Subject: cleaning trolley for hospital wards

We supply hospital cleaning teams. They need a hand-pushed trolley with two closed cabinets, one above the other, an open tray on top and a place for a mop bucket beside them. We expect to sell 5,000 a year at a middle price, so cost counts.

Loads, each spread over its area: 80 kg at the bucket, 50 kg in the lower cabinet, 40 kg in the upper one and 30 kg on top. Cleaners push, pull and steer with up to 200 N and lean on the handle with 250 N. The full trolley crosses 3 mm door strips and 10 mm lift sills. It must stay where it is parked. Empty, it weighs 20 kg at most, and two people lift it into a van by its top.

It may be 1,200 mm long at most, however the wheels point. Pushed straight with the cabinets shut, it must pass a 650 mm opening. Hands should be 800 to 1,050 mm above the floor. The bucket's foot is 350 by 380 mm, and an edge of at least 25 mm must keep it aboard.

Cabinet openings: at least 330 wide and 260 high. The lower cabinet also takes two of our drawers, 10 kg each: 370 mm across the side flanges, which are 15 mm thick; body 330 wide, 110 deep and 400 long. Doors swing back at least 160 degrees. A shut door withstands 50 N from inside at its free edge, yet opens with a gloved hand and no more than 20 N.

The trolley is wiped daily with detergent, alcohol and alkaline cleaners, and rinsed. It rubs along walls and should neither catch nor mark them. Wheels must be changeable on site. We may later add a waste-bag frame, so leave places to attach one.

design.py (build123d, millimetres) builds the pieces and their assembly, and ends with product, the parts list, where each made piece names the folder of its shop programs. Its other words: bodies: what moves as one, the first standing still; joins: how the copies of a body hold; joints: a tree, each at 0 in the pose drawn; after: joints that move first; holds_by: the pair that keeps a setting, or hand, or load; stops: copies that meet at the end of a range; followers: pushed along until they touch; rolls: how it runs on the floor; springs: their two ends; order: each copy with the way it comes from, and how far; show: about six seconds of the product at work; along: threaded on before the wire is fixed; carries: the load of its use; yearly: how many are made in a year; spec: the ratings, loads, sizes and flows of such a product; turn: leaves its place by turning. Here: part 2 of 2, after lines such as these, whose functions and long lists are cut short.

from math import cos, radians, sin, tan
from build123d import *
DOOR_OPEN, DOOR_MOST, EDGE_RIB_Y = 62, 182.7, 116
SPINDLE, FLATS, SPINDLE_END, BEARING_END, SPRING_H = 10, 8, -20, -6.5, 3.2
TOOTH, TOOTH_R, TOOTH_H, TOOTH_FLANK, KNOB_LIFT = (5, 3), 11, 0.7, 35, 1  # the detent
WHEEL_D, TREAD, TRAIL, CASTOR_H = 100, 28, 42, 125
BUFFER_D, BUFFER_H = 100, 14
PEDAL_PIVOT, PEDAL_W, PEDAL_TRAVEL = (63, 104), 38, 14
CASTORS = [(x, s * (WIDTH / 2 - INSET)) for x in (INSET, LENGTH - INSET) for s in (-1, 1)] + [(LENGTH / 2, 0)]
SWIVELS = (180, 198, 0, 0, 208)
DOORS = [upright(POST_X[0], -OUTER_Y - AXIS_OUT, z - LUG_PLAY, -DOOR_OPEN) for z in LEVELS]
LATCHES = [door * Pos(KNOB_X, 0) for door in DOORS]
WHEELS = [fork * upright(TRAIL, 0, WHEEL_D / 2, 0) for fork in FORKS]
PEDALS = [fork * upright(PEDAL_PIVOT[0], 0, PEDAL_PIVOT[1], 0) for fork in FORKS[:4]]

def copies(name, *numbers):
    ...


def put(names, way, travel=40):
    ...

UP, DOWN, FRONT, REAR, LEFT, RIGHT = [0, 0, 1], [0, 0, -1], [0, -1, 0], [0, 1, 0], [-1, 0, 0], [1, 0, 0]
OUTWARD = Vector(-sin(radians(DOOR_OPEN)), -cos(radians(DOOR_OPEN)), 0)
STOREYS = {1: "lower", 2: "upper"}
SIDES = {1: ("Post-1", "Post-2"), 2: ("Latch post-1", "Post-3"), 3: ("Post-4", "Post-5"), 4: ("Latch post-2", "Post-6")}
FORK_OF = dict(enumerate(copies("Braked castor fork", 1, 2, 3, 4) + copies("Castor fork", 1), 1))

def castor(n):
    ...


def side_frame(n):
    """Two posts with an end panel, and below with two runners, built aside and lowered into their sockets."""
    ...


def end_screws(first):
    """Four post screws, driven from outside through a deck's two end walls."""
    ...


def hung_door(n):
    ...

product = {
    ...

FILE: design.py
    "joints": [
        *[{"name": f"{s} door", "type": "hinge", "on": "frame", "moves": f"{s} door", "at": DOORS[n - 1].position, "axis": DOWN,
           "range": [-DOOR_OPEN, DOOR_MOST - DOOR_OPEN], "holds_by": "hand"} for n, s in STOREYS.items()],
        *[{"name": f"{s} knob", "type": "turn-slide", "on": f"{s} door", "moves": f"{s} knob", "at": LATCHES[n - 1].position, "axis": -OUTWARD,
           "range": {"turn": [0, 90], "slide": [-KNOB_LIFT, 0]}, "after": {f"{s} door": -DOOR_OPEN}, "holds_by": [f"Knob-{n}", f"Door-{n}"]} for n, s in STOREYS.items()],
        *[{"name": f"swivel {n}", "type": "hinge", "on": "frame", "moves": f"fork {n}", "at": [x, y, CASTOR_H - 8], "axis": UP} for n, (x, y) in enumerate(CASTORS, 1)],
        *[{"name": f"wheel {n}", "type": "hinge", "on": f"fork {n}", "moves": f"wheel {n}", "at": place.position, "axis": Plane(place).z_dir} for n, place in enumerate(WHEELS, 1)],
        *[{"name": f"brake {n}", "type": "hinge", "on": f"fork {n}", "moves": f"pedal {n}", "at": place.position, "axis": -Plane(place).z_dir,
           "range": [0, PEDAL_TRAVEL], "holds_by": [f"Brake pedal-{n}", FORK_OF[n]]} for n, place in enumerate(PEDALS, 1)],
        *[{"name": f"buffer {n}", "type": "hinge", "on": "frame", "moves": f"buffer {n}", "at": [x, y, CASTOR_H + BUFFER_H / 2], "axis": UP} for n, (x, y) in enumerate(CASTORS[:4], 1)],
    ],

    "stops": [stop for n, s in STOREYS.items() for stop in (
        {"joint": f"{s} door", "at": -DOOR_OPEN, "between": [f"Door-{n}", f"Latch post-{n}"]},
        {"joint": f"{s} door", "at": DOOR_MOST - DOOR_OPEN, "between": [f"Door-{n}", SIDES[2 * n - 1][0]]},
        *[{"joint": f"{s} knob.turn", "at": at, "between": [f"Cam-{n}", f"Door-{n}"]} for at in (0, 90)],
        *[{"joint": f"{s} knob.slide", "at": at, "between": [f"{name}-{n}", f"Door-{n}"]} for at, name in ((0, "Knob"), (-KNOB_LIFT, "Cam"))],
    )] + [stop for n in (1, 2, 3, 4) for stop in (
        {"joint": f"brake {n}", "at": 0, "between": [f"Brake pedal-{n}", FORK_OF[n]]},
        {"joint": f"brake {n}", "at": PEDAL_TRAVEL, "between": [f"Brake pedal-{n}", f"Tyre-{n}"]})],
    "followers": [{"joint": f"{s} knob.slide", "between": [f"Knob-{n}", f"Door-{n}"], "toward": 1} for n, s in STOREYS.items()],
    "springs": [{"copy": f"Wave spring-{n}", "from": [f"{s} door", (LATCHES[n - 1] * Pos(0, 0, BEARING_END)).position],
                 "to": [f"{s} knob", (LATCHES[n - 1] * Pos(0, 0, BEARING_END - SPRING_H)).position]} for n, s in STOREYS.items()],
    "rolls": {"along": [1, 0, 0], "wheels": [[f"wheel {n}", f"Tyre-{n}"] for n in FORK_OF]},
    "order": [
        # Screws are turned in along the ways given
        {"put": ["Base-1"]}, put(copies("Socket cap", 1, 2), UP), *side_frame(1), *side_frame(2), put(copies("Post screw", 1, 2, 3, 4), DOWN, 70),
        put(copies("Buffer", 1, 2, 3, 4), DOWN), *[put(castor(n), DOWN, 80) for n in FORK_OF],
        put(["Shelf-1"], UP), *end_screws(5), *side_frame(3), *side_frame(4), *end_screws(9),
        put(["Top tray-1"], UP), *end_screws(13), put(["Handle-1"], UP, 60), put(copies("Handle screw", 1, 2), UP, 60),
        put(copies("Back panel", 1, 2), REAR), put(copies("Back screw", *range(1, 9)), REAR), *hung_door(1), *hung_door(2),
    ],
    "show": [
        {"move": {"lower door": -DOOR_OPEN, "upper door": -DOOR_OPEN}, "seconds": 1},
        {"move": {"lower knob.turn": 90, "upper knob.turn": 90}, "seconds": 0.7},
        {"move": {f"swivel {n}": 180 - turn for n, turn in enumerate(SWIVELS, 1)}, "seconds": 0.7},
        {"move": {"roll": 300}, "seconds": 1.5},
        {"move": {f"brake {n}": PEDAL_TRAVEL for n in (1, 2, 3, 4)}, "seconds": 0.5},
        {"move": {"lower knob.turn": 0, "upper knob.turn": 0}, "seconds": 0.6},
        {"move": {"lower door": 0, "upper door": 50}, "seconds": 1.2},
    ],
    "carries": [{"on": ["Base-1"], "newtons": 1300}, {"on": ["Shelf-1"], "newtons": 400}, {"on": ["Top tray-1"], "newtons": 300}],
    "spec": {"size": [1115, None, 930], "loads": [
        {"on": "Handle-1", "newtons": 200, "way": [1, 0, 0]}, {"on": "Handle-1", "newtons": 250, "way": DOWN}]},
}
